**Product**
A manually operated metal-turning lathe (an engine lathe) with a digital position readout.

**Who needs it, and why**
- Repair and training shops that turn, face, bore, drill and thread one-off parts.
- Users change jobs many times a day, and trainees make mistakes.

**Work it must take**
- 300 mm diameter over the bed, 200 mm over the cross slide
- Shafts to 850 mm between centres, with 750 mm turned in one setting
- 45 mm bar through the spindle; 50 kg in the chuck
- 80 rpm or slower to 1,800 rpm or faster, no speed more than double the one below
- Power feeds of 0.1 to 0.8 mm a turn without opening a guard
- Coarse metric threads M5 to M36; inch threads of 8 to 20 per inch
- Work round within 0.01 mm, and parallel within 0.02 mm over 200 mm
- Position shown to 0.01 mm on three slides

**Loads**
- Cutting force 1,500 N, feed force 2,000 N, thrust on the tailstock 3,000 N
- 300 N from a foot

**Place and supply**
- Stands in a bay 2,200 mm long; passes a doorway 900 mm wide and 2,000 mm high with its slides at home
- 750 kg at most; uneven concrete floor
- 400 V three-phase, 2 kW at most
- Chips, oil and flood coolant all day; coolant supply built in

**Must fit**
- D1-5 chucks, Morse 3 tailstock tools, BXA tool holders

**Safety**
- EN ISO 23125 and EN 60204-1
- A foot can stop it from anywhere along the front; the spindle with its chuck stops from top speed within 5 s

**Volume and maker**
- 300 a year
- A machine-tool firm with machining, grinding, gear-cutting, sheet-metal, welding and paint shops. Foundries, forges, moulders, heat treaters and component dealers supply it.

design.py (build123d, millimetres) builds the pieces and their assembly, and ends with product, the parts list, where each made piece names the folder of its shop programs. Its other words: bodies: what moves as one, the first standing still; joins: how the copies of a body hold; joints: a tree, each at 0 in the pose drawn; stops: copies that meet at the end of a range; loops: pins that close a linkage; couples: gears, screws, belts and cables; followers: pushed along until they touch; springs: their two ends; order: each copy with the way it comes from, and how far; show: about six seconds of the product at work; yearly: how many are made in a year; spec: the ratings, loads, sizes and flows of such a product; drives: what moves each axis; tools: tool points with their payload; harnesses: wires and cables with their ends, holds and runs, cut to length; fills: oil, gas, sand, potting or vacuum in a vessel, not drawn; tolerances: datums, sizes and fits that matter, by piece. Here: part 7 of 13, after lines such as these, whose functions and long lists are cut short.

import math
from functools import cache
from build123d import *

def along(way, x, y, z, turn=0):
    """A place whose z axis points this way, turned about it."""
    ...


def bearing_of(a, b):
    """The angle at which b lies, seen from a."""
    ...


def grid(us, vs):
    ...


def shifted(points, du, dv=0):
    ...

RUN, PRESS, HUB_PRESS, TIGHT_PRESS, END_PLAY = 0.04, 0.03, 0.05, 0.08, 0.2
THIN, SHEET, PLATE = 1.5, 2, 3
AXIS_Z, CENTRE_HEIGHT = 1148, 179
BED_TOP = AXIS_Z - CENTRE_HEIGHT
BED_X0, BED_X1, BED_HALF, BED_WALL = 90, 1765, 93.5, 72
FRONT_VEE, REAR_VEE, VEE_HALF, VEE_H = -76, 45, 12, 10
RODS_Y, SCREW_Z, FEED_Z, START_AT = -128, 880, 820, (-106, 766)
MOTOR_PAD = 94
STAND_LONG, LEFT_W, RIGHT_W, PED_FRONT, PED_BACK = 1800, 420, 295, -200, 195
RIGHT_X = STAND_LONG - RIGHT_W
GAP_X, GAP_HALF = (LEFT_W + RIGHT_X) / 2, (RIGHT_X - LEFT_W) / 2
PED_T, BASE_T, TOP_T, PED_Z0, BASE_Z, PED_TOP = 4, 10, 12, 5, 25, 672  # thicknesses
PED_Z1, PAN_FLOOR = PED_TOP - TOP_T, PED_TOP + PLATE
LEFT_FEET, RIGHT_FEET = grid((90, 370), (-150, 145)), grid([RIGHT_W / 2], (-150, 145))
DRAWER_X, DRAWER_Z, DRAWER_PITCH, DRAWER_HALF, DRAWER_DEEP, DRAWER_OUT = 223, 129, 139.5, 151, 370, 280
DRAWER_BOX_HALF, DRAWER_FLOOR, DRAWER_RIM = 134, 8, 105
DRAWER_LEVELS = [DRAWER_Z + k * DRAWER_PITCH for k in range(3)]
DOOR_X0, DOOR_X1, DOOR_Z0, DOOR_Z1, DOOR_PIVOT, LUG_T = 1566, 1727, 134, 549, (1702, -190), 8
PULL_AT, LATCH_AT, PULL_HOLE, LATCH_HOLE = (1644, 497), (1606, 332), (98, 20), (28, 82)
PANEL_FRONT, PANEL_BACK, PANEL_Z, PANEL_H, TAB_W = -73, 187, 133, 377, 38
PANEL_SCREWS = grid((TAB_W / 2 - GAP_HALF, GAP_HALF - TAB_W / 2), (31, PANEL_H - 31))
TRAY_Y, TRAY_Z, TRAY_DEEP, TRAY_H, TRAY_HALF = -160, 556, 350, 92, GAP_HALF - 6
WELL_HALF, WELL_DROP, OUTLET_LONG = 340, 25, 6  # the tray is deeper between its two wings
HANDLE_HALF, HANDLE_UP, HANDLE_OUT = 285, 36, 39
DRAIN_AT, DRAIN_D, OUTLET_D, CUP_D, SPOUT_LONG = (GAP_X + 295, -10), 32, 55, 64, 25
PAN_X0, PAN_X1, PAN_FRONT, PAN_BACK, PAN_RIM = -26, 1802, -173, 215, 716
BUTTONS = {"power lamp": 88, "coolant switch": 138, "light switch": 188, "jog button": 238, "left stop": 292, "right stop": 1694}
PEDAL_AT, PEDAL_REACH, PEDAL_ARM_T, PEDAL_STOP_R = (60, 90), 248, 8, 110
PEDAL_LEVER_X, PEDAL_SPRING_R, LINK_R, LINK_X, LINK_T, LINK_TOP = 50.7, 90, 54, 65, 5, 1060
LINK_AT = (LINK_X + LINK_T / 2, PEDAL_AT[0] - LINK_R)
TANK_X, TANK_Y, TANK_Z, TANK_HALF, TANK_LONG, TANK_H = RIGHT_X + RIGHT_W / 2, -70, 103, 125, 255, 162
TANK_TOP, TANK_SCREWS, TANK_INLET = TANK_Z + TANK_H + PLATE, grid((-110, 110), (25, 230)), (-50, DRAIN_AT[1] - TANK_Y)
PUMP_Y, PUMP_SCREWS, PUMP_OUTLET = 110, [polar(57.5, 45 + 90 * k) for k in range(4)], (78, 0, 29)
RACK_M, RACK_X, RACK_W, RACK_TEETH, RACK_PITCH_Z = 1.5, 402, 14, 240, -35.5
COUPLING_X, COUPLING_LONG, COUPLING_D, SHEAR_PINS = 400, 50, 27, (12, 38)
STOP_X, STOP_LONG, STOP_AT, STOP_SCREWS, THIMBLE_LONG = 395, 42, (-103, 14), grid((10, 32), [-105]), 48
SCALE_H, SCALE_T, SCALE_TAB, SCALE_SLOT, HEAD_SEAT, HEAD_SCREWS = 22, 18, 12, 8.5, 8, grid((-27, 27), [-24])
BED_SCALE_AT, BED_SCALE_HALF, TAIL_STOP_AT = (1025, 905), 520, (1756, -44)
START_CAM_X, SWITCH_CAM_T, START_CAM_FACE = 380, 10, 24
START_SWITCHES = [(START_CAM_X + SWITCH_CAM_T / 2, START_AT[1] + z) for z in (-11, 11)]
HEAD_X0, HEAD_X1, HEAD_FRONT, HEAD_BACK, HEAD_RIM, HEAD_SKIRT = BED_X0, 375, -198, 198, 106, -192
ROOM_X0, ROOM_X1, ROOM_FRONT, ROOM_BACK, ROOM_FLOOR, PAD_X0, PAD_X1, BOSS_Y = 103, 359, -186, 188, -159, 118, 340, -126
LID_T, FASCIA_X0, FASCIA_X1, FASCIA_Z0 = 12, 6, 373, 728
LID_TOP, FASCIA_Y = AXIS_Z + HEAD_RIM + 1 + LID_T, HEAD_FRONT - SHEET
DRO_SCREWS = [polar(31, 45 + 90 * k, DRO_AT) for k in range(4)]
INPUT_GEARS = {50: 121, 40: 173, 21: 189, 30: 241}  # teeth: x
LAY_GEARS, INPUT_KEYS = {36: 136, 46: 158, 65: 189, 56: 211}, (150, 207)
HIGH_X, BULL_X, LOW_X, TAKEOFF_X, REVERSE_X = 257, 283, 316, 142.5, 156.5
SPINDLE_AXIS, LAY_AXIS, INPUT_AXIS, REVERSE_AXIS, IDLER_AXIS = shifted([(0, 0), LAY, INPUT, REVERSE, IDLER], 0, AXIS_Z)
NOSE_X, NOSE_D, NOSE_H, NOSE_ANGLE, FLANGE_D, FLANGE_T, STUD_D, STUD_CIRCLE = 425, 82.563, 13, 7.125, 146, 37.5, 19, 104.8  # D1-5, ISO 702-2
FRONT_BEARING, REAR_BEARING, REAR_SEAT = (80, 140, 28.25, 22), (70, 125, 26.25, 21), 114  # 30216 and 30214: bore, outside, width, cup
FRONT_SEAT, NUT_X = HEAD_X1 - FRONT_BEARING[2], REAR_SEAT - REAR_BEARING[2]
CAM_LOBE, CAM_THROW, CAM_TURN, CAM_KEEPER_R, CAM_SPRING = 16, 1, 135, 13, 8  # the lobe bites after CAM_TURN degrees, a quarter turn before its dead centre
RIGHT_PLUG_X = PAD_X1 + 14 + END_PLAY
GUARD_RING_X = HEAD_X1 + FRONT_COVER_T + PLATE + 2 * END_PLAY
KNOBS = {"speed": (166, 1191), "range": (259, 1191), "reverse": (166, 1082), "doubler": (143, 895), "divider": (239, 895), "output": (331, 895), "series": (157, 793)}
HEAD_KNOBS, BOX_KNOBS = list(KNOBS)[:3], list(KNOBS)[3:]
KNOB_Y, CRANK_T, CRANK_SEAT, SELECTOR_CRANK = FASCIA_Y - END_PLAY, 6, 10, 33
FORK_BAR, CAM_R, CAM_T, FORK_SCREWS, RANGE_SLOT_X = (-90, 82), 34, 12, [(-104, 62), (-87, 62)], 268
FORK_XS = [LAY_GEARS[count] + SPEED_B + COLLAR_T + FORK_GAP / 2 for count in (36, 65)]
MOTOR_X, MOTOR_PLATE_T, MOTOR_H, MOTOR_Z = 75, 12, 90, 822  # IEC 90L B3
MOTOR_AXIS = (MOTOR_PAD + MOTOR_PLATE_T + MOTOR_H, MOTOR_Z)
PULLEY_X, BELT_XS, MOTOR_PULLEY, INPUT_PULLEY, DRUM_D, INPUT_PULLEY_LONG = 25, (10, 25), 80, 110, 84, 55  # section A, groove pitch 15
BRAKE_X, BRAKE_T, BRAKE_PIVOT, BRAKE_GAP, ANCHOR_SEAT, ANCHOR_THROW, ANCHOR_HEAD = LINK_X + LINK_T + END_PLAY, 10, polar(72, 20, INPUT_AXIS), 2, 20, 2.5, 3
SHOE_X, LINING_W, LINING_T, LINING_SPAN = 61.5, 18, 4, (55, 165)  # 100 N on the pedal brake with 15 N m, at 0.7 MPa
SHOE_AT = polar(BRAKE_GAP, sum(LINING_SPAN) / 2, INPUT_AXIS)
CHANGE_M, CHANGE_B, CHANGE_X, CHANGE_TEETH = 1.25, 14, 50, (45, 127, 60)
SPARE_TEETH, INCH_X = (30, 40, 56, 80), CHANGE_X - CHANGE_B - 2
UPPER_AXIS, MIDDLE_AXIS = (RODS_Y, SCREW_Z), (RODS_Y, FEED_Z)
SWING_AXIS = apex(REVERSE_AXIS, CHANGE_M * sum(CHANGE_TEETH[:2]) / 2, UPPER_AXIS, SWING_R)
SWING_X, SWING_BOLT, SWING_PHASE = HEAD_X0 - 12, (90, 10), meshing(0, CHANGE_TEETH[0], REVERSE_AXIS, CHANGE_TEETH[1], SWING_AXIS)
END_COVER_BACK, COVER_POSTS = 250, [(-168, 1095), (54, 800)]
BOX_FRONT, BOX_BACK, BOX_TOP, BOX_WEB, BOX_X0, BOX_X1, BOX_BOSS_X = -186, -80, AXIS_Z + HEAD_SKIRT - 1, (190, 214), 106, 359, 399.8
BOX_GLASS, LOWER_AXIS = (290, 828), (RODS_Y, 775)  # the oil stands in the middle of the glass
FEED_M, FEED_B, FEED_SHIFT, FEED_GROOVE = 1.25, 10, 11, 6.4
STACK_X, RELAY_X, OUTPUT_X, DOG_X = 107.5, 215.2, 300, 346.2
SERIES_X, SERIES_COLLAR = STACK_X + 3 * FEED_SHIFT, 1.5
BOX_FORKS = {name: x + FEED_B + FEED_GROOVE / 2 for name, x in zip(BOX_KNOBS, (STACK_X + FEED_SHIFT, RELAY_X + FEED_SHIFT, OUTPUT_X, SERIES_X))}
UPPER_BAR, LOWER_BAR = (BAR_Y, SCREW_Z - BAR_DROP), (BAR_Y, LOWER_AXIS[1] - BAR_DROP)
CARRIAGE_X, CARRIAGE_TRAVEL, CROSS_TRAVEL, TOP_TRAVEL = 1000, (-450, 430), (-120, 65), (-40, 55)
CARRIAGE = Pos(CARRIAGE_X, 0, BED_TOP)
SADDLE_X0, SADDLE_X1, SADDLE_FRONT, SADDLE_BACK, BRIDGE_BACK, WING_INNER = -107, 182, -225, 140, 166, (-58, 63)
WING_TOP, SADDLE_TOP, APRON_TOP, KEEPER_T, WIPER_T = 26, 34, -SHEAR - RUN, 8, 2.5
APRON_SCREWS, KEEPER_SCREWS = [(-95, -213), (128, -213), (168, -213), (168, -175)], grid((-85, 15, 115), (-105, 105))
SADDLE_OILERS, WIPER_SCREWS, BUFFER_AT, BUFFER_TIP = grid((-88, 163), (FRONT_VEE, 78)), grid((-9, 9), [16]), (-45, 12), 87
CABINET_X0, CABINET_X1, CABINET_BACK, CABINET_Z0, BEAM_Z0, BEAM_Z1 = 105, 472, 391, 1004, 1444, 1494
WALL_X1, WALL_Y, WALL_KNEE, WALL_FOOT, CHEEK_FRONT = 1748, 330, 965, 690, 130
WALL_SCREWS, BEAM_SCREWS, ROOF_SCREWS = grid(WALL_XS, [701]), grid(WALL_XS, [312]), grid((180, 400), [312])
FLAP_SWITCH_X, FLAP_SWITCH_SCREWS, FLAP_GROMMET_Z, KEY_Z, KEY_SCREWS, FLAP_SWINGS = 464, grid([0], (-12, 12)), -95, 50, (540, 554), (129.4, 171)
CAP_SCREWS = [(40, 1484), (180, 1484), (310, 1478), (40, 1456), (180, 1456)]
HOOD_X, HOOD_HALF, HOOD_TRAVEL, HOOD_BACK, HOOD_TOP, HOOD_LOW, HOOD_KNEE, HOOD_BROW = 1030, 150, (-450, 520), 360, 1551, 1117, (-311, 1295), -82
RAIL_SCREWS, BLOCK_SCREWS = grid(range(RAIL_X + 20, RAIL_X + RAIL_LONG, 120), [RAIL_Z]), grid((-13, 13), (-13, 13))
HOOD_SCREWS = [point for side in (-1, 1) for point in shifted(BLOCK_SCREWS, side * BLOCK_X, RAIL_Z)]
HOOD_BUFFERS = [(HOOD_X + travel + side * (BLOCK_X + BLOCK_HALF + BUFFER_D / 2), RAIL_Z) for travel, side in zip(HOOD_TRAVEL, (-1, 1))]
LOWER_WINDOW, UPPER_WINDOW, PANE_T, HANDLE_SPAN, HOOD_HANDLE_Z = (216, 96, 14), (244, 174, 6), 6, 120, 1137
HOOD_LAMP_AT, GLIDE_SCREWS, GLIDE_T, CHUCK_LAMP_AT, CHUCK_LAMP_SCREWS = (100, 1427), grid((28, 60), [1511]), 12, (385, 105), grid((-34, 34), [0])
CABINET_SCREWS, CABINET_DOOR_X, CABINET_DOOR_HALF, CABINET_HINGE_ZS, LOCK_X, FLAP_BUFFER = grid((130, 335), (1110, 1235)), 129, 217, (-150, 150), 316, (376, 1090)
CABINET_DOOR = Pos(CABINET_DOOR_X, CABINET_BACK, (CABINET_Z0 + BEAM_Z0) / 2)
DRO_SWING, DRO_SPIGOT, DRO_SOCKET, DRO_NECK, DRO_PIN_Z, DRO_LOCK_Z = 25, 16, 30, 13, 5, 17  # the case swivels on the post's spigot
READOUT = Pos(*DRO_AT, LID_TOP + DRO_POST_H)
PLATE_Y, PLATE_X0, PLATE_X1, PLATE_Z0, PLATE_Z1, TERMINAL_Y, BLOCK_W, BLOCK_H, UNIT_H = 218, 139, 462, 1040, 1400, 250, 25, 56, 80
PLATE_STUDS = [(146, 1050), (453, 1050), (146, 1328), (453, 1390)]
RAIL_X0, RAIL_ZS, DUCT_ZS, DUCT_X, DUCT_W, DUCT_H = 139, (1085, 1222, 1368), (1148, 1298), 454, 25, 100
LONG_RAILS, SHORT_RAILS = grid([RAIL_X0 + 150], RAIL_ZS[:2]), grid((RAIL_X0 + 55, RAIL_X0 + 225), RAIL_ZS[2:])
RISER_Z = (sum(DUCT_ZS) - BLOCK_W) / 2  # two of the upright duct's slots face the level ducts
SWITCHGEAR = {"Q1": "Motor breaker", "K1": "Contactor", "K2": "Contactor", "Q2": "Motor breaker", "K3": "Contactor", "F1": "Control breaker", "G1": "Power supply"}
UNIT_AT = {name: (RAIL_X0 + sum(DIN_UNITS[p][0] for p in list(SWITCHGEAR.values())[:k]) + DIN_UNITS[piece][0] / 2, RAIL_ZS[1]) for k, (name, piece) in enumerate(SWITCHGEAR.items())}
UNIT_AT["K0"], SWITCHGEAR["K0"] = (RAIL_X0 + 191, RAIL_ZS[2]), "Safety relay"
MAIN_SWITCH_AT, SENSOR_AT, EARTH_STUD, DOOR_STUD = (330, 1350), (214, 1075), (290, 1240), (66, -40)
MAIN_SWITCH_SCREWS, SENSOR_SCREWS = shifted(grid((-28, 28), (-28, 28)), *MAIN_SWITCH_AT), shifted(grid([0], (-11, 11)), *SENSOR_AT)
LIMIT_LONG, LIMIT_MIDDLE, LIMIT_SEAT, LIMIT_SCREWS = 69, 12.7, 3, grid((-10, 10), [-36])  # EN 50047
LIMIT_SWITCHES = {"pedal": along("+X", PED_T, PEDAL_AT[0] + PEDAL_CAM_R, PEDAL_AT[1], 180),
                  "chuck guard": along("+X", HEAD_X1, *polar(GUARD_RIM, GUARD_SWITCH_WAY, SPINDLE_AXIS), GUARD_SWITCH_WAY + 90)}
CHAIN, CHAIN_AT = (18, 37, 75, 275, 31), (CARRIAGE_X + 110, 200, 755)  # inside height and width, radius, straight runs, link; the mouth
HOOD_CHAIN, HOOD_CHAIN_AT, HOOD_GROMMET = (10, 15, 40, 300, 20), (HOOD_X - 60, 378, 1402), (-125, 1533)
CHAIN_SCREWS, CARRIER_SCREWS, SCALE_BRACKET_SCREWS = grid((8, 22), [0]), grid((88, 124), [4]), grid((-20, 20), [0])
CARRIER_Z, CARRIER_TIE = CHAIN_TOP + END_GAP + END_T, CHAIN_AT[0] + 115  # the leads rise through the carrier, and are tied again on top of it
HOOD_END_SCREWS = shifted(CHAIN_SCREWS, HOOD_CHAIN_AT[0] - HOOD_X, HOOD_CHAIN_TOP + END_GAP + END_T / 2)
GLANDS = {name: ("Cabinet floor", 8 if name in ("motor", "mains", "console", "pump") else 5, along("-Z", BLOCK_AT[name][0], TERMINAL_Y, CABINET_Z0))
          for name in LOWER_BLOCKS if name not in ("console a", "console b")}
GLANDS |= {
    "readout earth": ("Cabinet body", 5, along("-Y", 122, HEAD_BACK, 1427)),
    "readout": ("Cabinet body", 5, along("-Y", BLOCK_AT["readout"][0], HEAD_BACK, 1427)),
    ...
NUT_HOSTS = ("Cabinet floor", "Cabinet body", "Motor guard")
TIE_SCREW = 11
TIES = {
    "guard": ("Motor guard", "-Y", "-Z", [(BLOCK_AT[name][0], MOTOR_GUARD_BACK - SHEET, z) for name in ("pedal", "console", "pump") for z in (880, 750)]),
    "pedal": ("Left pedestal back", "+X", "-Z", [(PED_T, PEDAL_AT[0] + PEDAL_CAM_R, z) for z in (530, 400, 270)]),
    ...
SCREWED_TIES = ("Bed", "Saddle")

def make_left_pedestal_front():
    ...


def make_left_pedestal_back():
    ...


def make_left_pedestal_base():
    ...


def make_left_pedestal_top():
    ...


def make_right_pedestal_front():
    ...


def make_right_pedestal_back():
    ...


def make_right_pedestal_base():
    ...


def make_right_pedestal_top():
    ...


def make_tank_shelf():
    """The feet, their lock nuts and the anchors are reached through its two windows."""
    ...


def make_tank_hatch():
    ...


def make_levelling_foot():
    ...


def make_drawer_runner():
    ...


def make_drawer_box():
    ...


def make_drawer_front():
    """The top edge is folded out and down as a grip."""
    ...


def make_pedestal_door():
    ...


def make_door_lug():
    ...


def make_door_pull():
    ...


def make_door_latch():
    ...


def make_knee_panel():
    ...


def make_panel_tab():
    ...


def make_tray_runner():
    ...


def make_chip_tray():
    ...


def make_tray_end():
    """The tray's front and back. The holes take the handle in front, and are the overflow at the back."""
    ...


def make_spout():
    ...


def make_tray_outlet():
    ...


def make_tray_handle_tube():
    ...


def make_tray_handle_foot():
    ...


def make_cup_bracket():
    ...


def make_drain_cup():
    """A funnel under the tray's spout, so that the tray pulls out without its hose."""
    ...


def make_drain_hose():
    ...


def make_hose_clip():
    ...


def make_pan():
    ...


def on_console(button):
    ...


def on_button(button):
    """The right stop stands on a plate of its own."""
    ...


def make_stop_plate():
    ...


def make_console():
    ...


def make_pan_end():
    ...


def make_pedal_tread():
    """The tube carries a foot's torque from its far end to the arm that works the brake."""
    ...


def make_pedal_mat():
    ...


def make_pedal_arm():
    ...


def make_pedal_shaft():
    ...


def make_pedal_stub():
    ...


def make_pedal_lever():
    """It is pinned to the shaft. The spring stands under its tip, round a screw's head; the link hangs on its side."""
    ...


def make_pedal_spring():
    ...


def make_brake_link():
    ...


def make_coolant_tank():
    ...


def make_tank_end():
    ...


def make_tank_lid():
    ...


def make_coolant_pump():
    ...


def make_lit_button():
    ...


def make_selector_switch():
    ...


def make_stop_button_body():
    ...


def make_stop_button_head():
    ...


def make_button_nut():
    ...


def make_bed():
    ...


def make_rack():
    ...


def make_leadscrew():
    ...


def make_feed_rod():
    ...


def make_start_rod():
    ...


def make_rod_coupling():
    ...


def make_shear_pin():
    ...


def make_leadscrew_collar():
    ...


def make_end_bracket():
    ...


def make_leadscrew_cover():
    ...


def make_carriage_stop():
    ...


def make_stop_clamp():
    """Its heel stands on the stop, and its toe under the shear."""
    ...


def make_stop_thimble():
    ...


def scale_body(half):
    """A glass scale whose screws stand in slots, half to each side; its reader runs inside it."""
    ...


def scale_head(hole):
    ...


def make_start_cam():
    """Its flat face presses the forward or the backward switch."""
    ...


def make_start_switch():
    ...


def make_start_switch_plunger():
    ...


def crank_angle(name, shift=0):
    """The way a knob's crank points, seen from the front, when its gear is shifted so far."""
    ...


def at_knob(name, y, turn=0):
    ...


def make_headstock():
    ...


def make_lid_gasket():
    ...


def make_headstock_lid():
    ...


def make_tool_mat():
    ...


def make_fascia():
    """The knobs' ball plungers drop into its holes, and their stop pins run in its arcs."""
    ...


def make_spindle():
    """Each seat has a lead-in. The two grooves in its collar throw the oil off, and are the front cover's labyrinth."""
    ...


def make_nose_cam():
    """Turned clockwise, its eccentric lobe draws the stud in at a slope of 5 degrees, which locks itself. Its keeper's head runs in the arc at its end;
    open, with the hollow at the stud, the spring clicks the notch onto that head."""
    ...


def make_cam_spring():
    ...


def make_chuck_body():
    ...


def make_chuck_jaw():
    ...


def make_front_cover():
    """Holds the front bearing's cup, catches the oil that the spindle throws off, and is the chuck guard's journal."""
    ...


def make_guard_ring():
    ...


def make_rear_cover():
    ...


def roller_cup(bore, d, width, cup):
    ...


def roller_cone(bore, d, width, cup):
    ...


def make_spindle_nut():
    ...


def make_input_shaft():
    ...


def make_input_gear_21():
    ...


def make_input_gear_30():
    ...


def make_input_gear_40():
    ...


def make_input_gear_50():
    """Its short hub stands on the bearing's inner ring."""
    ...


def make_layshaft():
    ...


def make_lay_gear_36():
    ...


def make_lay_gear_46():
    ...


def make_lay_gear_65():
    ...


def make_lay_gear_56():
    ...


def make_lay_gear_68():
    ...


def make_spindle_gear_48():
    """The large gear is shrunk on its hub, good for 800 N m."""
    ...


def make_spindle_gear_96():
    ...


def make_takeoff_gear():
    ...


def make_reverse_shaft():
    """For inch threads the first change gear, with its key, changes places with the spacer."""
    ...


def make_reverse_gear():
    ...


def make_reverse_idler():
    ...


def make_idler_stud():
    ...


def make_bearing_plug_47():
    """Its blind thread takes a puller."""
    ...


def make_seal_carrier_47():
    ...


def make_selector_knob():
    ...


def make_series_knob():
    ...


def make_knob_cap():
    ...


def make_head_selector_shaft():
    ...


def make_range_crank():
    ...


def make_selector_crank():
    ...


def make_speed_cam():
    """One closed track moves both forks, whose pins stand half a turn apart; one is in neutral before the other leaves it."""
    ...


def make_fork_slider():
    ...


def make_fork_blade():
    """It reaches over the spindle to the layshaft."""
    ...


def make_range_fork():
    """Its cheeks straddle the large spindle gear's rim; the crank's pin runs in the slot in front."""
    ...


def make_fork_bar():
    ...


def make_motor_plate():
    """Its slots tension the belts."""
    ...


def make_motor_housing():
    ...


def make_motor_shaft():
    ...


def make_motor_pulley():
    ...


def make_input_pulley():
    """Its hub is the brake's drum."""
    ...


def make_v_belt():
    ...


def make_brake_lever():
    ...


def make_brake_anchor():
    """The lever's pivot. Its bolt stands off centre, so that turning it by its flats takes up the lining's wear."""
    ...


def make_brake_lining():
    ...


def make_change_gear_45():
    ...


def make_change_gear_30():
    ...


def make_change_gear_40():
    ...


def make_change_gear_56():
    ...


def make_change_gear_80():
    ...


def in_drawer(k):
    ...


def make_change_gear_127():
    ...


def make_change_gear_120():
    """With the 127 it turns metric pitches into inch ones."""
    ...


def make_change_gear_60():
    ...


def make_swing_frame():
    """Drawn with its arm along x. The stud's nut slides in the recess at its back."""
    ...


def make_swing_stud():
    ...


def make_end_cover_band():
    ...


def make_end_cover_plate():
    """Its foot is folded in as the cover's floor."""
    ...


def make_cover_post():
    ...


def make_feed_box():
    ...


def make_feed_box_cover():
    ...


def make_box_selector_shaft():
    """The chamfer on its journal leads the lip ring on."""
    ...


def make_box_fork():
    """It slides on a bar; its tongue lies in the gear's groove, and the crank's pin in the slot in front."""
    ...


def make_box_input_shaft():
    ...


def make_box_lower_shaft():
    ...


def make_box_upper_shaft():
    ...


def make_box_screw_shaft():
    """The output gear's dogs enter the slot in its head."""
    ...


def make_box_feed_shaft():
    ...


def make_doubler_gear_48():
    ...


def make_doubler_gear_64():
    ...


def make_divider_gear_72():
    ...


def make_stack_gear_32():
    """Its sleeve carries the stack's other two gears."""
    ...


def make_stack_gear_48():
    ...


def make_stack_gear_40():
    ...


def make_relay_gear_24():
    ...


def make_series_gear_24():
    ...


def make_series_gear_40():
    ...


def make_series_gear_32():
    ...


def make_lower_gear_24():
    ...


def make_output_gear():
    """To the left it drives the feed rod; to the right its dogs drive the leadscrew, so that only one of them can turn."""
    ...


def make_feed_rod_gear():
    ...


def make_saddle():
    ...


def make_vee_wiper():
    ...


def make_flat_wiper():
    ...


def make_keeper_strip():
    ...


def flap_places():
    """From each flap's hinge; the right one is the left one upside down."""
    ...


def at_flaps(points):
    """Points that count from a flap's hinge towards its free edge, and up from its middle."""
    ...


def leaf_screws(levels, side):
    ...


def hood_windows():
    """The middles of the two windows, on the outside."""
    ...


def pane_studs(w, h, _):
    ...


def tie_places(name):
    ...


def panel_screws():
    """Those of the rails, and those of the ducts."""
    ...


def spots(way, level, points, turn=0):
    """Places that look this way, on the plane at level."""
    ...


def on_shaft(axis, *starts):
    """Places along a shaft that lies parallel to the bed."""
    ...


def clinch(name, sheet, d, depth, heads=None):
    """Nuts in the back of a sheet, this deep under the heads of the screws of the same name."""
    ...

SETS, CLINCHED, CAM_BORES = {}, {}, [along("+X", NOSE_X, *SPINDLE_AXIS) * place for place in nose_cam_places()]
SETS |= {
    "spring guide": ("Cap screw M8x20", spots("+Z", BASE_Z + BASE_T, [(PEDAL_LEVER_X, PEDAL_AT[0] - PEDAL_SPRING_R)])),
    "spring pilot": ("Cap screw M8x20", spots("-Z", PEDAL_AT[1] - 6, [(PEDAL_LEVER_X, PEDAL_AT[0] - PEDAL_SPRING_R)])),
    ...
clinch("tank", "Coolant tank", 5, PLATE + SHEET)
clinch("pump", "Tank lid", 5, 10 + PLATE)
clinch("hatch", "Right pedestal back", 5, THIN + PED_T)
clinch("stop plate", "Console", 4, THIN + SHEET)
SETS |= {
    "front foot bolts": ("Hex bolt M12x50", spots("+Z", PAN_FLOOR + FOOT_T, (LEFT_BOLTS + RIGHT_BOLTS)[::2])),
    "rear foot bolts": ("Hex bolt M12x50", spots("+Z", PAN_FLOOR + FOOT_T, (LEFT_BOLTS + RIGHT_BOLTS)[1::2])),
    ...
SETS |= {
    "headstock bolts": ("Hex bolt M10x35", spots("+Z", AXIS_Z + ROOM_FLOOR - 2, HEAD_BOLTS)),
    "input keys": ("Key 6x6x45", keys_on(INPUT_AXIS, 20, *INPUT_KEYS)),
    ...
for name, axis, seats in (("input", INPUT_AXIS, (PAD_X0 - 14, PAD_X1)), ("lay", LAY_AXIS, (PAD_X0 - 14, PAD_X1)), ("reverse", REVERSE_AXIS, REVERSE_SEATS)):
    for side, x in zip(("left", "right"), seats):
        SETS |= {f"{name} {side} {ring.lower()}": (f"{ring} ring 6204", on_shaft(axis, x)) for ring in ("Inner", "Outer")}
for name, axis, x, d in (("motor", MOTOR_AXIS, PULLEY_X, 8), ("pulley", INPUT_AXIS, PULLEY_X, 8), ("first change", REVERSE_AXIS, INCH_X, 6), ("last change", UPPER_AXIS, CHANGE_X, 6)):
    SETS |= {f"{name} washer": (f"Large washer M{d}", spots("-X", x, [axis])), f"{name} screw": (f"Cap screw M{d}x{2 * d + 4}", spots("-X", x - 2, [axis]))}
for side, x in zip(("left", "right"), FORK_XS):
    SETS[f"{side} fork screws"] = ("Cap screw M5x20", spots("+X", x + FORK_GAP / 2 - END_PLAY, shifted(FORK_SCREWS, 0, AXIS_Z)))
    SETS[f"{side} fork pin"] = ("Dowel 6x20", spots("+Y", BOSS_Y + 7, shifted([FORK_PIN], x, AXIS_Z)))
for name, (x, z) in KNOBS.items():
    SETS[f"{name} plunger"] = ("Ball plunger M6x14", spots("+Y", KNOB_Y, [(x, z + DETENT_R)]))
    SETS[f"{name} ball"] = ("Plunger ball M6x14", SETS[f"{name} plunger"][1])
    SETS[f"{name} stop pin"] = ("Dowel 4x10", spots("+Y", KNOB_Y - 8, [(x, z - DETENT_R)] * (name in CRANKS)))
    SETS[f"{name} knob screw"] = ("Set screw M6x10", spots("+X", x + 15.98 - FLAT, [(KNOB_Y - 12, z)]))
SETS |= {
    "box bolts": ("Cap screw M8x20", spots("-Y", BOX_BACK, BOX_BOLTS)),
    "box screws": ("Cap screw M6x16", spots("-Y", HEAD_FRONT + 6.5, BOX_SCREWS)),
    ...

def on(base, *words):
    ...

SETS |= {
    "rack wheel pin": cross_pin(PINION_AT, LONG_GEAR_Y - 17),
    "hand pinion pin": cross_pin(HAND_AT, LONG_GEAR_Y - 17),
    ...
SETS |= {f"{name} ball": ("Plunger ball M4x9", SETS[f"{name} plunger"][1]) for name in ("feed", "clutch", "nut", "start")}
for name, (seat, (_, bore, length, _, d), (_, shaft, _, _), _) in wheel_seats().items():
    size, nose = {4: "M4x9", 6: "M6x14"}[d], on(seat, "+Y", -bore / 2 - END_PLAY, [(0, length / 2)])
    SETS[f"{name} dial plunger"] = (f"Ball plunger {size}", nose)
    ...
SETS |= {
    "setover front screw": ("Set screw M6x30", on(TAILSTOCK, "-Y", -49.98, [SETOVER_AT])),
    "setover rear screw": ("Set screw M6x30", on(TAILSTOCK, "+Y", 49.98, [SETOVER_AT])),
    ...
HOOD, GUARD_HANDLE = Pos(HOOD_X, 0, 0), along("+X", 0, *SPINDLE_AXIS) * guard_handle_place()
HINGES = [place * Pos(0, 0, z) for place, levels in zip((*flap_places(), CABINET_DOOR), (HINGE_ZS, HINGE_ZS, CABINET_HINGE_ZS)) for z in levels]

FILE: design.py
SETS |= {
    "wall screws": ("Button screw M5x8", spots("+Y", PAN_BACK + SHEET, WALL_SCREWS)),
    "beam screws": ("Button screw M5x8", spots("-Z", BEAM_Z0 - SHEET, BEAM_SCREWS)),
    "roof screws": ("Button screw M5x8", spots("-Z", BEAM_Z0 - SHEET, ROOF_SCREWS)),
    "left cap screws": ("Button screw M5x8", spots("-X", CABINET_X0, CAP_SCREWS)),
    "right cap screws": ("Button screw M5x8", spots("+X", WALL_X1 + SHEET, CAP_SCREWS)),
    "chuck lamp screws": ("Button screw M5x8", spots("-Z", BEAM_Z0 - 3, shifted(CHUCK_LAMP_SCREWS, *CHUCK_LAMP_AT))),
    "rail screws": ("Cap screw M4x20", spots("+Y", WALL_Y + 9.5, RAIL_SCREWS)),
    "hood screws": ("Button screw M4x8", on(HOOD, "+Y", HOOD_BACK, HOOD_SCREWS)),
    "hood left screws": ("Button screw M5x8", on(HOOD, "-X", -HOOD_HALF, [HOOD_LAMP_AT, *GLIDE_SCREWS])),
    "hood right screws": ("Button screw M5x8", on(HOOD, "+X", HOOD_HALF, [HOOD_LAMP_AT, *GLIDE_SCREWS])),
    "hood handle screws": ("Cap screw M6x16", on(HOOD, "+Y", HOOD_KNEE[0] + SHEET, grid((-HANDLE_SPAN / 2, HANDLE_SPAN / 2), [HOOD_HANDLE_Z]))),
    "guard handle screws": ("Cap screw M6x16", on(GUARD_HANDLE, "-Z", -SHEET - 0.06, grid((-HANDLE_SPAN / 2, HANDLE_SPAN / 2), [0]))),
    "key screws": ("Button screw M4x8", spots("-Y", WALL_Y - 2 * SHEET, at_flaps(grid(KEY_SCREWS, [KEY_Z])))),
    "cabinet screws": ("Button screw M8x12", spots("+Y", HEAD_BACK + SHEET, CABINET_SCREWS)),
    "readout pin": ("Dowel 4x28", on(READOUT, "+X", -14, [(0, DRO_PIN_Z)])),
    "readout clamp screw": ("Cap screw M6x16", on(READOUT, "+Y", DRO_NECK / 2 + 16, [(0, DRO_LOCK_Z)])),
    "readout screws": ("Cap screw M6x16", spots("+Z", LID_TOP + 8, DRO_SCREWS)),
    "tongue screw": ("Button screw M5x8", on(CABINET_DOOR, "-Y", -19.2, [(LOCK_X, 0)])),
}
for name, place, window in zip(("lower", "upper"), hood_windows(), (LOWER_WINDOW, UPPER_WINDOW)):
    for what, piece, depth in (("studs", "Weld stud", 0), ("washers", "Large washer M6", PANE_T), ("nuts", "Nut M6", PANE_T + 2)):
        SETS[f"{name} pane {what}"] = (piece, on(HOOD * place, "-Z", -SHEET - depth, pane_studs(*window)))
for n, name in enumerate(("left flap", "right flap", "cabinet door")):
    for side, leaf in ((-1, "fixed"), (1, "moving")):
        SETS[f"{name} {leaf} screws"] = ("Button screw M5x8", [place for hinge in HINGES[2 * n:2 * n + 2] for place in on(hinge, "+Y", 2, leaf_screws([0], side))])
        clinch(f"{name} {leaf}", name.capitalize() if side > 0 else "Splash wall" if "flap" in name else "Cabinet body", 5, 2 + SHEET)
for name, place in zip(("left flap", "right flap"), flap_places()):
    SETS[f"{name} switch screws"] = ("Cap screw M4x20", on(place, "-Y", -SHEET - 15, shifted(FLAP_SWITCH_SCREWS, FLAP_SWITCH_X)))
    clinch(f"{name} switch", name.capitalize(), 4, 15 + SHEET)
BUFFERS = spots("+Y", WALL_Y, HOOD_BUFFERS) + spots("+X", CABINET_X1, [FLAP_BUFFER])
clinch("hood buffer", "Beam cover", 5, SHEET, BUFFERS[:2])
clinch("flap buffer", "Cabinet body", 5, SHEET, BUFFERS[2:])
clinch("wall", "Pan", 5, SHEET + PLATE)
clinch("beam", "Beam floor", 5, 2 * SHEET)
clinch("roof", "Beam floor", 5, 2 * SHEET)
clinch("chuck lamp", "Beam floor", 5, 3 + SHEET)
clinch("rail", "Beam cover", 4, 9.5 + SHEET)
clinch("key", "Splash wall", 4, 2 * SHEET)
for name, (host, d, place) in GLANDS.items():
    SETS[f"{name} gland"] = (f"Cable gland {d}", [place])
    SETS[f"{name} gland nut"] = ("Gland nut", [place * along("-Z", 0, 0, -SHEET)] * (host in NUT_HOSTS))
for name, (host, *_) in TIES.items():
    SETS[f"{name} ties"] = ("Tie mount", tie_places(name))
    SETS[f"{name} tie screws"] = ("Button screw M4x8", [place * Pos(-TIE_SCREW, 0, 1) for place in tie_places(name) if host in SCREWED_TIES])
SETS |= {
    "pedal switch screws": ("Button screw M4x8", on(LIMIT_SWITCHES["pedal"], "+Z", LIMIT_SEAT, LIMIT_SCREWS)),
    "guard switch screws": ("Button screw M4x8", on(LIMIT_SWITCHES["chuck guard"], "+Z", LIMIT_SEAT, LIMIT_SCREWS)),
    "pedal cam screw": ("Set screw M6x10", spots("-Y", PEDAL_AT[0] - 19.98, [(PED_T + LIMIT_MIDDLE, PEDAL_AT[1])])),
    "sensor screws": ("Cap screw M4x20", spots("-X", CABINET_X0 - 8, SENSOR_SCREWS)),
    "main switch screws": ("Button screw M4x8", spots("-X", CABINET_X0 - 4, MAIN_SWITCH_SCREWS)),
    "plate studs": ("Weld stud", spots("+Y", HEAD_BACK + SHEET, PLATE_STUDS)),
    "earth stud": ("Weld stud", spots("+X", CABINET_X0 + SHEET, [EARTH_STUD])),
    "door stud": ("Weld stud", on(CABINET_DOOR, "-Y", -SHEET, [DOOR_STUD])),
    "plate seats": ("Nut M6", spots("-Y", PLATE_Y - SHEET, PLATE_STUDS)),
    "plate nuts": ("Nut M6", spots("+Y", PLATE_Y, PLATE_STUDS)),
    "earth washer": ("Earth lock washer", spots("+X", CABINET_X0 + SHEET + 3.5, [EARTH_STUD])),
    "earth nut": ("Nut M6", spots("+X", CABINET_X0 + SHEET + 4.5, [EARTH_STUD])),
    "door washer": ("Earth lock washer", on(CABINET_DOOR, "-Y", -SHEET - 2, [DOOR_STUD])),
    "door nut": ("Nut M6", on(CABINET_DOOR, "-Y", -SHEET - 3, [DOOR_STUD])),
    "din rail screws": ("Button screw M5x8", spots("+Y", PLATE_Y + 1, panel_screws()[0])),
    "duct screws": ("Button screw M5x8", spots("+Y", PLATE_Y + THIN, panel_screws()[1])),
    "left grommet": ("Grommet", spots("+Y", WALL_Y, at_flaps([(FLAP_SWITCH_X, FLAP_GROMMET_Z)])[:1])),
    "right grommet": ("Grommet", spots("+Y", WALL_Y, at_flaps([(FLAP_SWITCH_X, FLAP_GROMMET_Z)])[1:])),
    "hood grommet": ("Grommet", on(HOOD, "+Y", HOOD_BACK, [HOOD_GROMMET])),
    "chain screws": ("Button screw M4x8", on(along("+Z", *CHAIN_AT, 180), "+Z", 2.5, CHAIN_SCREWS)),
    "chain end screws": ("Button screw M4x8", on(along("+Z", *CHAIN_AT[:2], CARRIER_Z, 180), "+Z", PLATE, CHAIN_SCREWS)),
    "hood end screws": ("Button screw M4x8", on(HOOD, "-Y", HOOD_BACK - SHEET, HOOD_END_SCREWS)),
    "hood chain screws": ("Button screw M4x8", on(Pos(*HOOD_CHAIN_AT), "+Z", 2.5, CHAIN_SCREWS)),
    "carrier screws": ("Cap screw M6x16", on(CARRIAGE, "+Y", SADDLE_BACK + PLATE, CARRIER_SCREWS)),
    "scale bracket screws": ("Cap screw M6x16", on(CARRIAGE, "+Y", BRIDGE_BACK + PLATE, SCALE_BRACKET_SCREWS)),
    "bed head screws": ("Cap screw M4x20", spots("+Y", BED_WALL + SCALE_T + PLATE, shifted(HEAD_SCREWS, CARRIAGE_X, BED_SCALE_AT[1]))),
}
clinch("sensor", "Cabinet body", 4, 8 + SHEET)
clinch("main switch", "Cabinet body", 4, 4 + SHEET)
clinch("din rail", "Mounting plate", 5, 1 + SHEET)
clinch("duct", "Mounting plate", 5, THIN + SHEET)
clinch("chain", "Chain shelf", 4, 2.5 + SHEET)
clinch("hood chain", "Hood chain shelf", 4, 2.5 + SHEET)
DUCTS = [*spots("+Y", PLATE_Y, grid([LONG_RAILS[0][0]], DUCT_ZS)), along("+Y", DUCT_X, PLATE_Y, RISER_Z, 90)]


def on_plate(points):
    return [Pos(x, PLATE_Y, z) for x, z in points]


def units(piece):
    return on_plate(UNIT_AT[name] for name in SWITCHGEAR if SWITCHGEAR[name] == piece)


def copies(piece, where):
    return [place * piece for place in where]


if __name__ == "__main__":
    assembly = Compound(children=[
        Pos() * make_left_pedestal_front(),  # Left pedestal front-1
        Pos() * make_left_pedestal_back(),  # Left pedestal back-1
        Pos(0, 0, BASE_Z) * make_left_pedestal_base(),  # Left pedestal base-1
        Pos(0, 0, PED_Z1) * make_left_pedestal_top(),  # Left pedestal top-1
        Pos(RIGHT_X, 0, 0) * make_right_pedestal_front(),  # Right pedestal front-1
        Pos(RIGHT_X, 0, 0) * make_right_pedestal_back(),  # Right pedestal back-1
        Pos(RIGHT_X, 0, BASE_Z) * make_right_pedestal_base(),  # Right pedestal base-1
        Pos(RIGHT_X, 0, PED_Z1) * make_right_pedestal_top(),  # Right pedestal top-1
        Pos(RIGHT_X, 0, TANK_Z - PLATE) * make_tank_shelf(),  # Tank shelf-1
        Pos(TANK_X, PED_BACK, 0) * make_tank_hatch(),  # Tank hatch-1
        *copies(make_levelling_foot(), spots("+Z", 0, LEFT_FEET + shifted(RIGHT_FEET, RIGHT_X))),  # Levelling foot
        *copies(make_drawer_runner(), [along("+Z", DRAWER_X + s * DRAWER_BOX_HALF, (PED_FRONT + PED_BACK) / 2, z + DRAWER_RIM, 90 - 90 * s) for z in DRAWER_LEVELS for s in (1, -1)]),  # Drawer runner
        *copies(make_drawer_box(), [Pos(DRAWER_X, PED_FRONT, z) for z in DRAWER_LEVELS]),  # Drawer box
        *copies(make_drawer_front(), [Pos(DRAWER_X, PED_FRONT, z) for z in DRAWER_LEVELS]),  # Drawer front
        Pos() * make_pedestal_door(),  # Pedestal door-1
        *copies(make_door_lug(), [Pos(*DOOR_PIVOT, z) for z in (DOOR_Z0 - 0.3 - LUG_T, DOOR_Z1 + 0.3)]),  # Door lug
        along("-Y", PULL_AT[0], PED_FRONT - SHEET, PULL_AT[1]) * make_door_pull(),  # Door pull-1
        along("-Y", LATCH_AT[0], PED_FRONT - SHEET, LATCH_AT[1]) * make_door_latch(),  # Door latch-1
        *copies(make_knee_panel(), [Pos(GAP_X, PANEL_FRONT, PANEL_Z), along("+Z", GAP_X, PANEL_BACK, PANEL_Z, 180)]),  # Knee panel
        *copies(make_panel_tab(), [along("+Z", GAP_X + x, y, PANEL_Z, turn) for x, _ in PANEL_SCREWS[::2] for y, turn in ((PANEL_FRONT, 0), (PANEL_BACK, 180))]),  # Panel tab
        *copies(make_tray_runner(), [along("+Z", x, TRAY_Y + TRAY_DEEP / 2, TRAY_Z, turn) for x, turn in ((LEFT_W, 0), (RIGHT_X, 180))]),  # Tray runner
        Pos(GAP_X, TRAY_Y, TRAY_Z) * make_chip_tray(),  # Chip tray-1
        *copies(make_tray_end(), [Pos(GAP_X, TRAY_Y + y, TRAY_Z) for y in (0, TRAY_DEEP - SHEET)]),  # Tray end
        Pos(*LINK_AT, PAN_FLOOR) * make_spout(),  # Spout-1
        Pos(*DRAIN_AT, TRAY_Z - WELL_DROP - OUTLET_LONG) * make_tray_outlet(),  # Tray outlet-1
        Pos(TANK_X + TANK_INLET[0], DRAIN_AT[1], TANK_TOP) * make_spout(),  # Spout-2
        along("+X", GAP_X, TRAY_Y - HANDLE_OUT, TRAY_Z + HANDLE_UP) * make_tray_handle_tube(),  # Tray handle tube-1
        *copies(make_tray_handle_foot(), [along("-Y", GAP_X + s * HANDLE_HALF, TRAY_Y, TRAY_Z + HANDLE_UP, 90 + 90 * s) for s in (-1, 1)]),  # Tray handle foot
        Pos(*DRAIN_AT, PANEL_Z + PANEL_H) * make_cup_bracket(),  # Cup bracket-1
        Pos(*DRAIN_AT, PANEL_Z + PANEL_H) * make_drain_cup(),  # Drain cup-1
        Pos() * make_drain_hose(),  # Drain hose-1
        *copies(make_hose_clip(), [Pos(*DRAIN_AT, PANEL_Z + PANEL_H - 48), Pos(TANK_X + TANK_INLET[0], DRAIN_AT[1], TANK_TOP + 10)]),  # Hose clip
        Pos() * make_pan(),  # Pan-1
        Pos() * make_console(),  # Console-1
        *copies(make_pan_end(), [Pos(PAN_X0 - PLATE, 0, 0), Pos(PAN_X1, 0, 0)]),  # Pan end
        Pos(GAP_X, *PEDAL_AT) * make_pedal_tread(),  # Pedal tread-1
        Pos(GAP_X, *PEDAL_AT) * make_pedal_mat(),  # Pedal mat-1
        *copies(make_pedal_arm(), [Pos(x, *PEDAL_AT) for x in (LEFT_W + 1, RIGHT_X - 1 - PEDAL_ARM_T)]),  # Pedal arm
        along("+X", 0, *PEDAL_AT) * make_pedal_shaft(),  # Pedal shaft-1
        along("+X", RIGHT_X, *PEDAL_AT) * make_pedal_stub(),  # Pedal stub-1
        Pos(PEDAL_LEVER_X, *PEDAL_AT) * make_pedal_lever(),  # Pedal lever-1
        Pos(PEDAL_LEVER_X, PEDAL_AT[0] - PEDAL_SPRING_R, BASE_Z + BASE_T) * make_pedal_spring(),  # Pedal spring-1
        Pos(LINK_X, LINK_AT[1], 0) * make_brake_link(),  # Brake link-1
        Pos(TANK_X, TANK_Y, TANK_Z) * make_coolant_tank(),  # Coolant tank-1
        *copies(make_tank_end(), [Pos(TANK_X, TANK_Y + y, TANK_Z) for y in (-SHEET, TANK_LONG)]),  # Tank end
        Pos(TANK_X, TANK_Y, TANK_Z + TANK_H) * make_tank_lid(),  # Tank lid-1
        Pos(TANK_X, PUMP_Y, TANK_TOP) * make_coolant_pump(),  # Coolant pump-1
        *copies(make_lit_button(), map(on_console, ("power lamp", "jog button"))),  # Lit button
        *copies(make_selector_switch(), map(on_console, ("coolant switch", "light switch"))),  # Selector switch
        *copies(make_stop_button_body(), map(on_button, ("left stop", "right stop"))),  # Stop button body
        *copies(make_stop_button_head(), map(on_button, ("left stop", "right stop"))),  # Stop button head
        on_console("right stop") * make_stop_plate(),  # Stop plate-1
        *copies(make_button_nut(), [*map(on_console, BUTTONS), CABINET_DOOR * along("+Y", LOCK_X, 0, 0)]),  # Button nut
        Pos(0, 0, BED_TOP) * make_bed(),  # Bed-1
        Pos(RACK_X, -BED_WALL, BED_TOP) * make_rack(),  # Rack-1
        along("+X", 0, *UPPER_AXIS) * make_leadscrew(),  # Leadscrew-1
        along("+X", 0, *MIDDLE_AXIS) * make_feed_rod(),  # Feed rod-1
        along("+X", 0, *START_AT, 90) * make_start_rod(),  # Start rod-1
        *copies(make_rod_coupling(), spots("+X", COUPLING_X, [UPPER_AXIS, MIDDLE_AXIS])),  # Rod coupling
        *copies(make_shear_pin(), [Pos(COUPLING_X + x, RODS_Y, z - (COUPLING_D - 1) / 2) for z in (SCREW_Z, FEED_Z) for x in SHEAR_PINS]),  # Shear pin
        along("+X", BED_X1 + END_PLAY, *UPPER_AXIS) * make_leadscrew_collar(),  # Leadscrew collar-1
        Pos() * make_end_bracket(),  # End bracket-1
        Pos() * make_leadscrew_cover(),  # Leadscrew cover-1
        Pos(STOP_X, 0, BED_TOP) * make_carriage_stop(),  # Carriage stop-1
        Pos(STOP_X, 0, BED_TOP) * make_stop_clamp(),  # Stop clamp-1
        along("+X", STOP_X, STOP_AT[0], BED_TOP + STOP_AT[1]) * make_stop_thimble(),  # Stop thimble-1
        along("+Y", BED_SCALE_AT[0], BED_WALL, BED_SCALE_AT[1], 180) * scale_body(BED_SCALE_HALF),  # Bed scale-1
        along("+Y", CARRIAGE_X, BED_WALL, BED_SCALE_AT[1], 180) * scale_head(4),  # Bed scale head-1
        along("+X", START_CAM_X, *START_AT) * make_start_cam(),  # Start cam-1
        *copies(make_start_switch(), spots("-Y", -BED_WALL, START_SWITCHES)),  # Start switch
        *copies(make_start_switch_plunger(), spots("-Y", -BED_WALL, START_SWITCHES)),  # Start switch plunger
        Pos(0, 0, AXIS_Z) * make_headstock(),  # Headstock-1
        Pos(0, 0, AXIS_Z + HEAD_RIM) * make_lid_gasket(),  # Lid gasket-1
        Pos(0, 0, LID_TOP - LID_T) * make_headstock_lid(),  # Headstock lid-1
        Pos(0, 0, LID_TOP) * make_tool_mat(),  # Tool mat-1
        Pos() * make_fascia(),  # Fascia-1
        along("+X", NOSE_X, *SPINDLE_AXIS) * make_spindle(),  # Spindle-1
        *copies(make_nose_cam(), [place * Rot(0, 0, 180 - CAM_TURN) for place in CAM_BORES]),  # Nose cam
        *copies(make_cam_spring(), CAM_BORES),  # Cam spring
        along("+X", NOSE_X, *SPINDLE_AXIS) * make_chuck_body(),  # Chuck body-1
        *copies(make_chuck_jaw(), [along("+X", NOSE_X, *SPINDLE_AXIS, 30 + 120 * k) for k in range(3)]),  # Chuck jaw
        along("+X", HEAD_X1, *SPINDLE_AXIS) * make_front_cover(),  # Front cover-1
        along("+X", GUARD_RING_X, *SPINDLE_AXIS) * make_guard_ring(),  # Guard ring-1
        along("+X", HEAD_X0, *SPINDLE_AXIS) * make_rear_cover(),  # Rear cover-1
        along("+X", FRONT_SEAT, *SPINDLE_AXIS) * roller_cup(*FRONT_BEARING),  # Front bearing cup-1
        along("+X", FRONT_SEAT, *SPINDLE_AXIS) * roller_cone(*FRONT_BEARING),  # Front bearing cone-1
        along("-X", REAR_SEAT, *SPINDLE_AXIS) * roller_cup(*REAR_BEARING),  # Rear bearing cup-1
        along("-X", REAR_SEAT, *SPINDLE_AXIS) * roller_cone(*REAR_BEARING),  # Rear bearing cone-1
        along("-X", NUT_X, *SPINDLE_AXIS) * make_spindle_nut(),  # Spindle nut-1
        along("+X", 0, *INPUT_AXIS) * make_input_shaft(),  # Input shaft-1
        along("+X", INPUT_GEARS[21], *INPUT_AXIS) * make_input_gear_21(),  # Input gear 21-1
        along("+X", INPUT_GEARS[30], *INPUT_AXIS) * make_input_gear_30(),  # Input gear 30-1
        along("+X", INPUT_GEARS[40], *INPUT_AXIS) * make_input_gear_40(),  # Input gear 40-1
        along("+X", INPUT_GEARS[50], *INPUT_AXIS) * make_input_gear_50(),  # Input gear 50-1
        along("+X", 0, *LAY_AXIS) * make_layshaft(),  # Layshaft-1
        along("+X", LAY_GEARS[36], *LAY_AXIS) * make_lay_gear_36(),  # Lay gear 36-1
        along("+X", LAY_GEARS[46], *LAY_AXIS) * make_lay_gear_46(),  # Lay gear 46-1
        along("+X", LAY_GEARS[56], *LAY_AXIS) * make_lay_gear_56(),  # Lay gear 56-1
        along("+X", LAY_GEARS[65], *LAY_AXIS) * make_lay_gear_65(),  # Lay gear 65-1
        along("+X", HIGH_X, *LAY_AXIS) * make_lay_gear_68(),  # Lay gear 68-1
        along("+X", HIGH_X, *SPINDLE_AXIS) * make_spindle_gear_48(),  # Spindle gear 48-1
        along("+X", BULL_X, *SPINDLE_AXIS) * make_spindle_gear_96(),  # Spindle gear 96-1
        along("+X", TAKEOFF_X, *SPINDLE_AXIS) * make_takeoff_gear(),  # Takeoff gear-1
        along("+X", 0, *REVERSE_AXIS) * make_reverse_shaft(),  # Reverse shaft-1
        along("+X", REVERSE_X, *REVERSE_AXIS) * make_reverse_gear(),  # Reverse gear-1
        along("+X", TAKEOFF_X, *IDLER_AXIS) * make_reverse_idler(),  # Reverse idler-1
        along("+X", 0, *IDLER_AXIS) * make_idler_stud(),  # Idler stud-1
        *copies(make_bearing_plug_47(), spots("+X", RIGHT_PLUG_X, [INPUT_AXIS, LAY_AXIS]) + spots("-X", PAD_X0 - 14, [LAY_AXIS])),  # Bearing plug 47
        *copies(make_seal_carrier_47(), spots("-X", PAD_X0 - 14, [INPUT_AXIS, REVERSE_AXIS])),  # Seal carrier 47
        *copies(make_selector_knob(), [at_knob(name, KNOB_Y) for name in KNOBS if name != "series"]),  # Selector knob
        *copies(make_knob_cap(), [at_knob(name, KNOB_Y) for name in KNOBS]),  # Knob cap
        at_knob("series", KNOB_Y) * make_series_knob(),  # Series knob-1
        *copies(make_head_selector_shaft(), [at_knob(name, BOSS_Y) for name in HEAD_KNOBS]),  # Head selector shaft
        at_knob("speed", BOSS_Y) * make_speed_cam(),  # Speed cam-1
        at_knob("range", BOSS_Y, crank_angle("range")) * make_range_crank(),  # Range crank-1

        *copies(make_fork_slider(), [Pos(x, 0, AXIS_Z) for x in FORK_XS]),  # Fork slider
        *copies(make_fork_blade(), [Pos(x, 0, AXIS_Z) for x in FORK_XS]),  # Fork blade
        Pos(0, 0, AXIS_Z) * make_range_fork(),  # Range fork-1
        along("+X", 0, FORK_BAR[0], AXIS_Z + FORK_BAR[1]) * make_fork_bar(),  # Fork bar-1
        Pos(0, MOTOR_PAD, 0) * make_motor_plate(),  # Motor plate-1
        along("+X", MOTOR_X, *MOTOR_AXIS) * make_motor_housing(),  # Motor housing-1
        along("+X", MOTOR_X, *MOTOR_AXIS) * make_motor_shaft(),  # Motor shaft-1
        along("+X", PULLEY_X, *MOTOR_AXIS) * make_motor_pulley(),  # Motor pulley-1
        along("+X", PULLEY_X, *INPUT_AXIS) * make_input_pulley(),  # Input pulley-1
        *copies(make_v_belt(), [along("+X", PULLEY_X + x, *INPUT_AXIS, bearing_of(INPUT_AXIS, MOTOR_AXIS)) for x in BELT_XS]),  # V belt
        Pos() * make_brake_lever(),  # Brake lever-1
        along("+X", SHOE_X, *SHOE_AT) * make_brake_lining(),  # Brake lining-1
        along("+X", 0, *BRAKE_PIVOT) * make_brake_anchor(),  # Brake anchor-1
        along("+X", CHANGE_X, *REVERSE_AXIS) * make_change_gear_45(),  # Change gear 45-1
        along("+X", CHANGE_X, *SWING_AXIS) * make_change_gear_127(),  # Change gear 127-1
        along("+X", INCH_X, *SWING_AXIS) * make_change_gear_120(),  # Change gear 120-1
        along("+X", CHANGE_X, *UPPER_AXIS) * make_change_gear_60(),  # Change gear 60-1
        in_drawer(0) * make_change_gear_30(),  # Change gear 30-1
        in_drawer(1) * make_change_gear_40(),  # Change gear 40-1
        in_drawer(2) * make_change_gear_56(),  # Change gear 56-1
        in_drawer(3) * make_change_gear_80(),  # Change gear 80-1
        along("+X", SWING_X, *UPPER_AXIS, bearing_of(UPPER_AXIS, SWING_AXIS)) * make_swing_frame(),  # Swing frame-1
        along("+X", 0, *SWING_AXIS) * make_swing_stud(),  # Swing stud-1
        Pos() * make_end_cover_band(),  # End cover band-1
        Pos() * make_end_cover_plate(),  # End cover plate-1
        *copies(make_cover_post(), spots("+X", 0, COVER_POSTS)),  # Cover post
        Pos() * make_feed_box(),  # Feed box-1
        Pos() * make_feed_box_cover(),  # Feed box cover-1
        *copies(make_box_selector_shaft(), [at_knob(name, BOX_FRONT) for name in BOX_KNOBS]),  # Box selector shaft
        *copies(make_selector_crank(), [at_knob(name, BOX_FRONT if name in BOX_KNOBS else BOSS_Y, crank_angle(name)) for name in (*BOX_KNOBS, "reverse")]),  # Selector crank
        *copies(make_box_fork(), [Pos(x, *(LOWER_BAR if name == "series" else UPPER_BAR)) for name, x in BOX_FORKS.items()]),  # Box fork
        *copies(make_fork_bar(), spots("+X", 0, [UPPER_BAR, LOWER_BAR])),  # Fork bar
        along("+X", 0, *UPPER_AXIS) * make_box_input_shaft(),  # Box input shaft-1
        along("+X", 0, *LOWER_AXIS) * make_box_lower_shaft(),  # Box lower shaft-1
        along("+X", 0, *UPPER_AXIS) * make_box_upper_shaft(),  # Box upper shaft-1
        along("+X", 0, *UPPER_AXIS) * make_box_screw_shaft(),  # Box screw shaft-1
        along("+X", 0, *MIDDLE_AXIS) * make_box_feed_shaft(),  # Box feed shaft-1
        *copies(make_doubler_gear_48(), on_shaft(UPPER_AXIS, STACK_X, RELAY_X)),  # Doubler gear 48
        along("+X", STACK_X + FEED_SHIFT, *UPPER_AXIS) * make_doubler_gear_64(),  # Doubler gear 64-1
        along("+X", RELAY_X + FEED_SHIFT, *UPPER_AXIS) * make_divider_gear_72(),  # Divider gear 72-1
        along("+X", SERIES_X, *MIDDLE_AXIS) * make_stack_gear_32(),  # Stack gear 32-1
        *copies(make_stack_gear_48(), on_shaft(MIDDLE_AXIS, STACK_X, RELAY_X)),  # Stack gear 48
        along("+X", SERIES_X + FEED_B + FEED_GROOVE + 2 * FEED_SHIFT, *MIDDLE_AXIS) * make_stack_gear_40(),  # Stack gear 40-1
        along("+X", RELAY_X + 3 * FEED_SHIFT, *MIDDLE_AXIS) * make_relay_gear_24(),  # Relay gear 24-1
        along("+X", SERIES_X - FEED_SHIFT, *LOWER_AXIS) * make_series_gear_24(),  # Series gear 24-1
        along("+X", SERIES_X, *LOWER_AXIS) * make_series_gear_40(),  # Series gear 40-1
        along("+X", SERIES_X + FEED_B + FEED_GROOVE + SERIES_COLLAR, *LOWER_AXIS) * make_series_gear_32(),  # Series gear 32-1
        along("+X", RELAY_X, *LOWER_AXIS) * make_lower_gear_24(),  # Lower gear 24-1
        along("+X", OUTPUT_X, *UPPER_AXIS) * make_output_gear(),  # Output gear-1
        along("+X", OUTPUT_X, *MIDDLE_AXIS) * make_feed_rod_gear(),  # Feed rod gear-1
        CARRIAGE * make_saddle(),  # Saddle-1
        *copies(make_vee_wiper(), [CARRIAGE * Pos(x, FRONT_VEE) for x in (SADDLE_X0 - WIPER_T, SADDLE_X1)]),  # Vee wiper
        *copies(make_flat_wiper(), [CARRIAGE * Pos(x, SADDLE_OILERS[1][1]) for x in (SADDLE_X0 - WIPER_T, SADDLE_X1)]),  # Flat wiper
        *copies(make_keeper_strip(), [CARRIAGE * Pos(0, y, APRON_TOP) for _, y in KEEPER_SCREWS[:2]]),  # Keeper strip
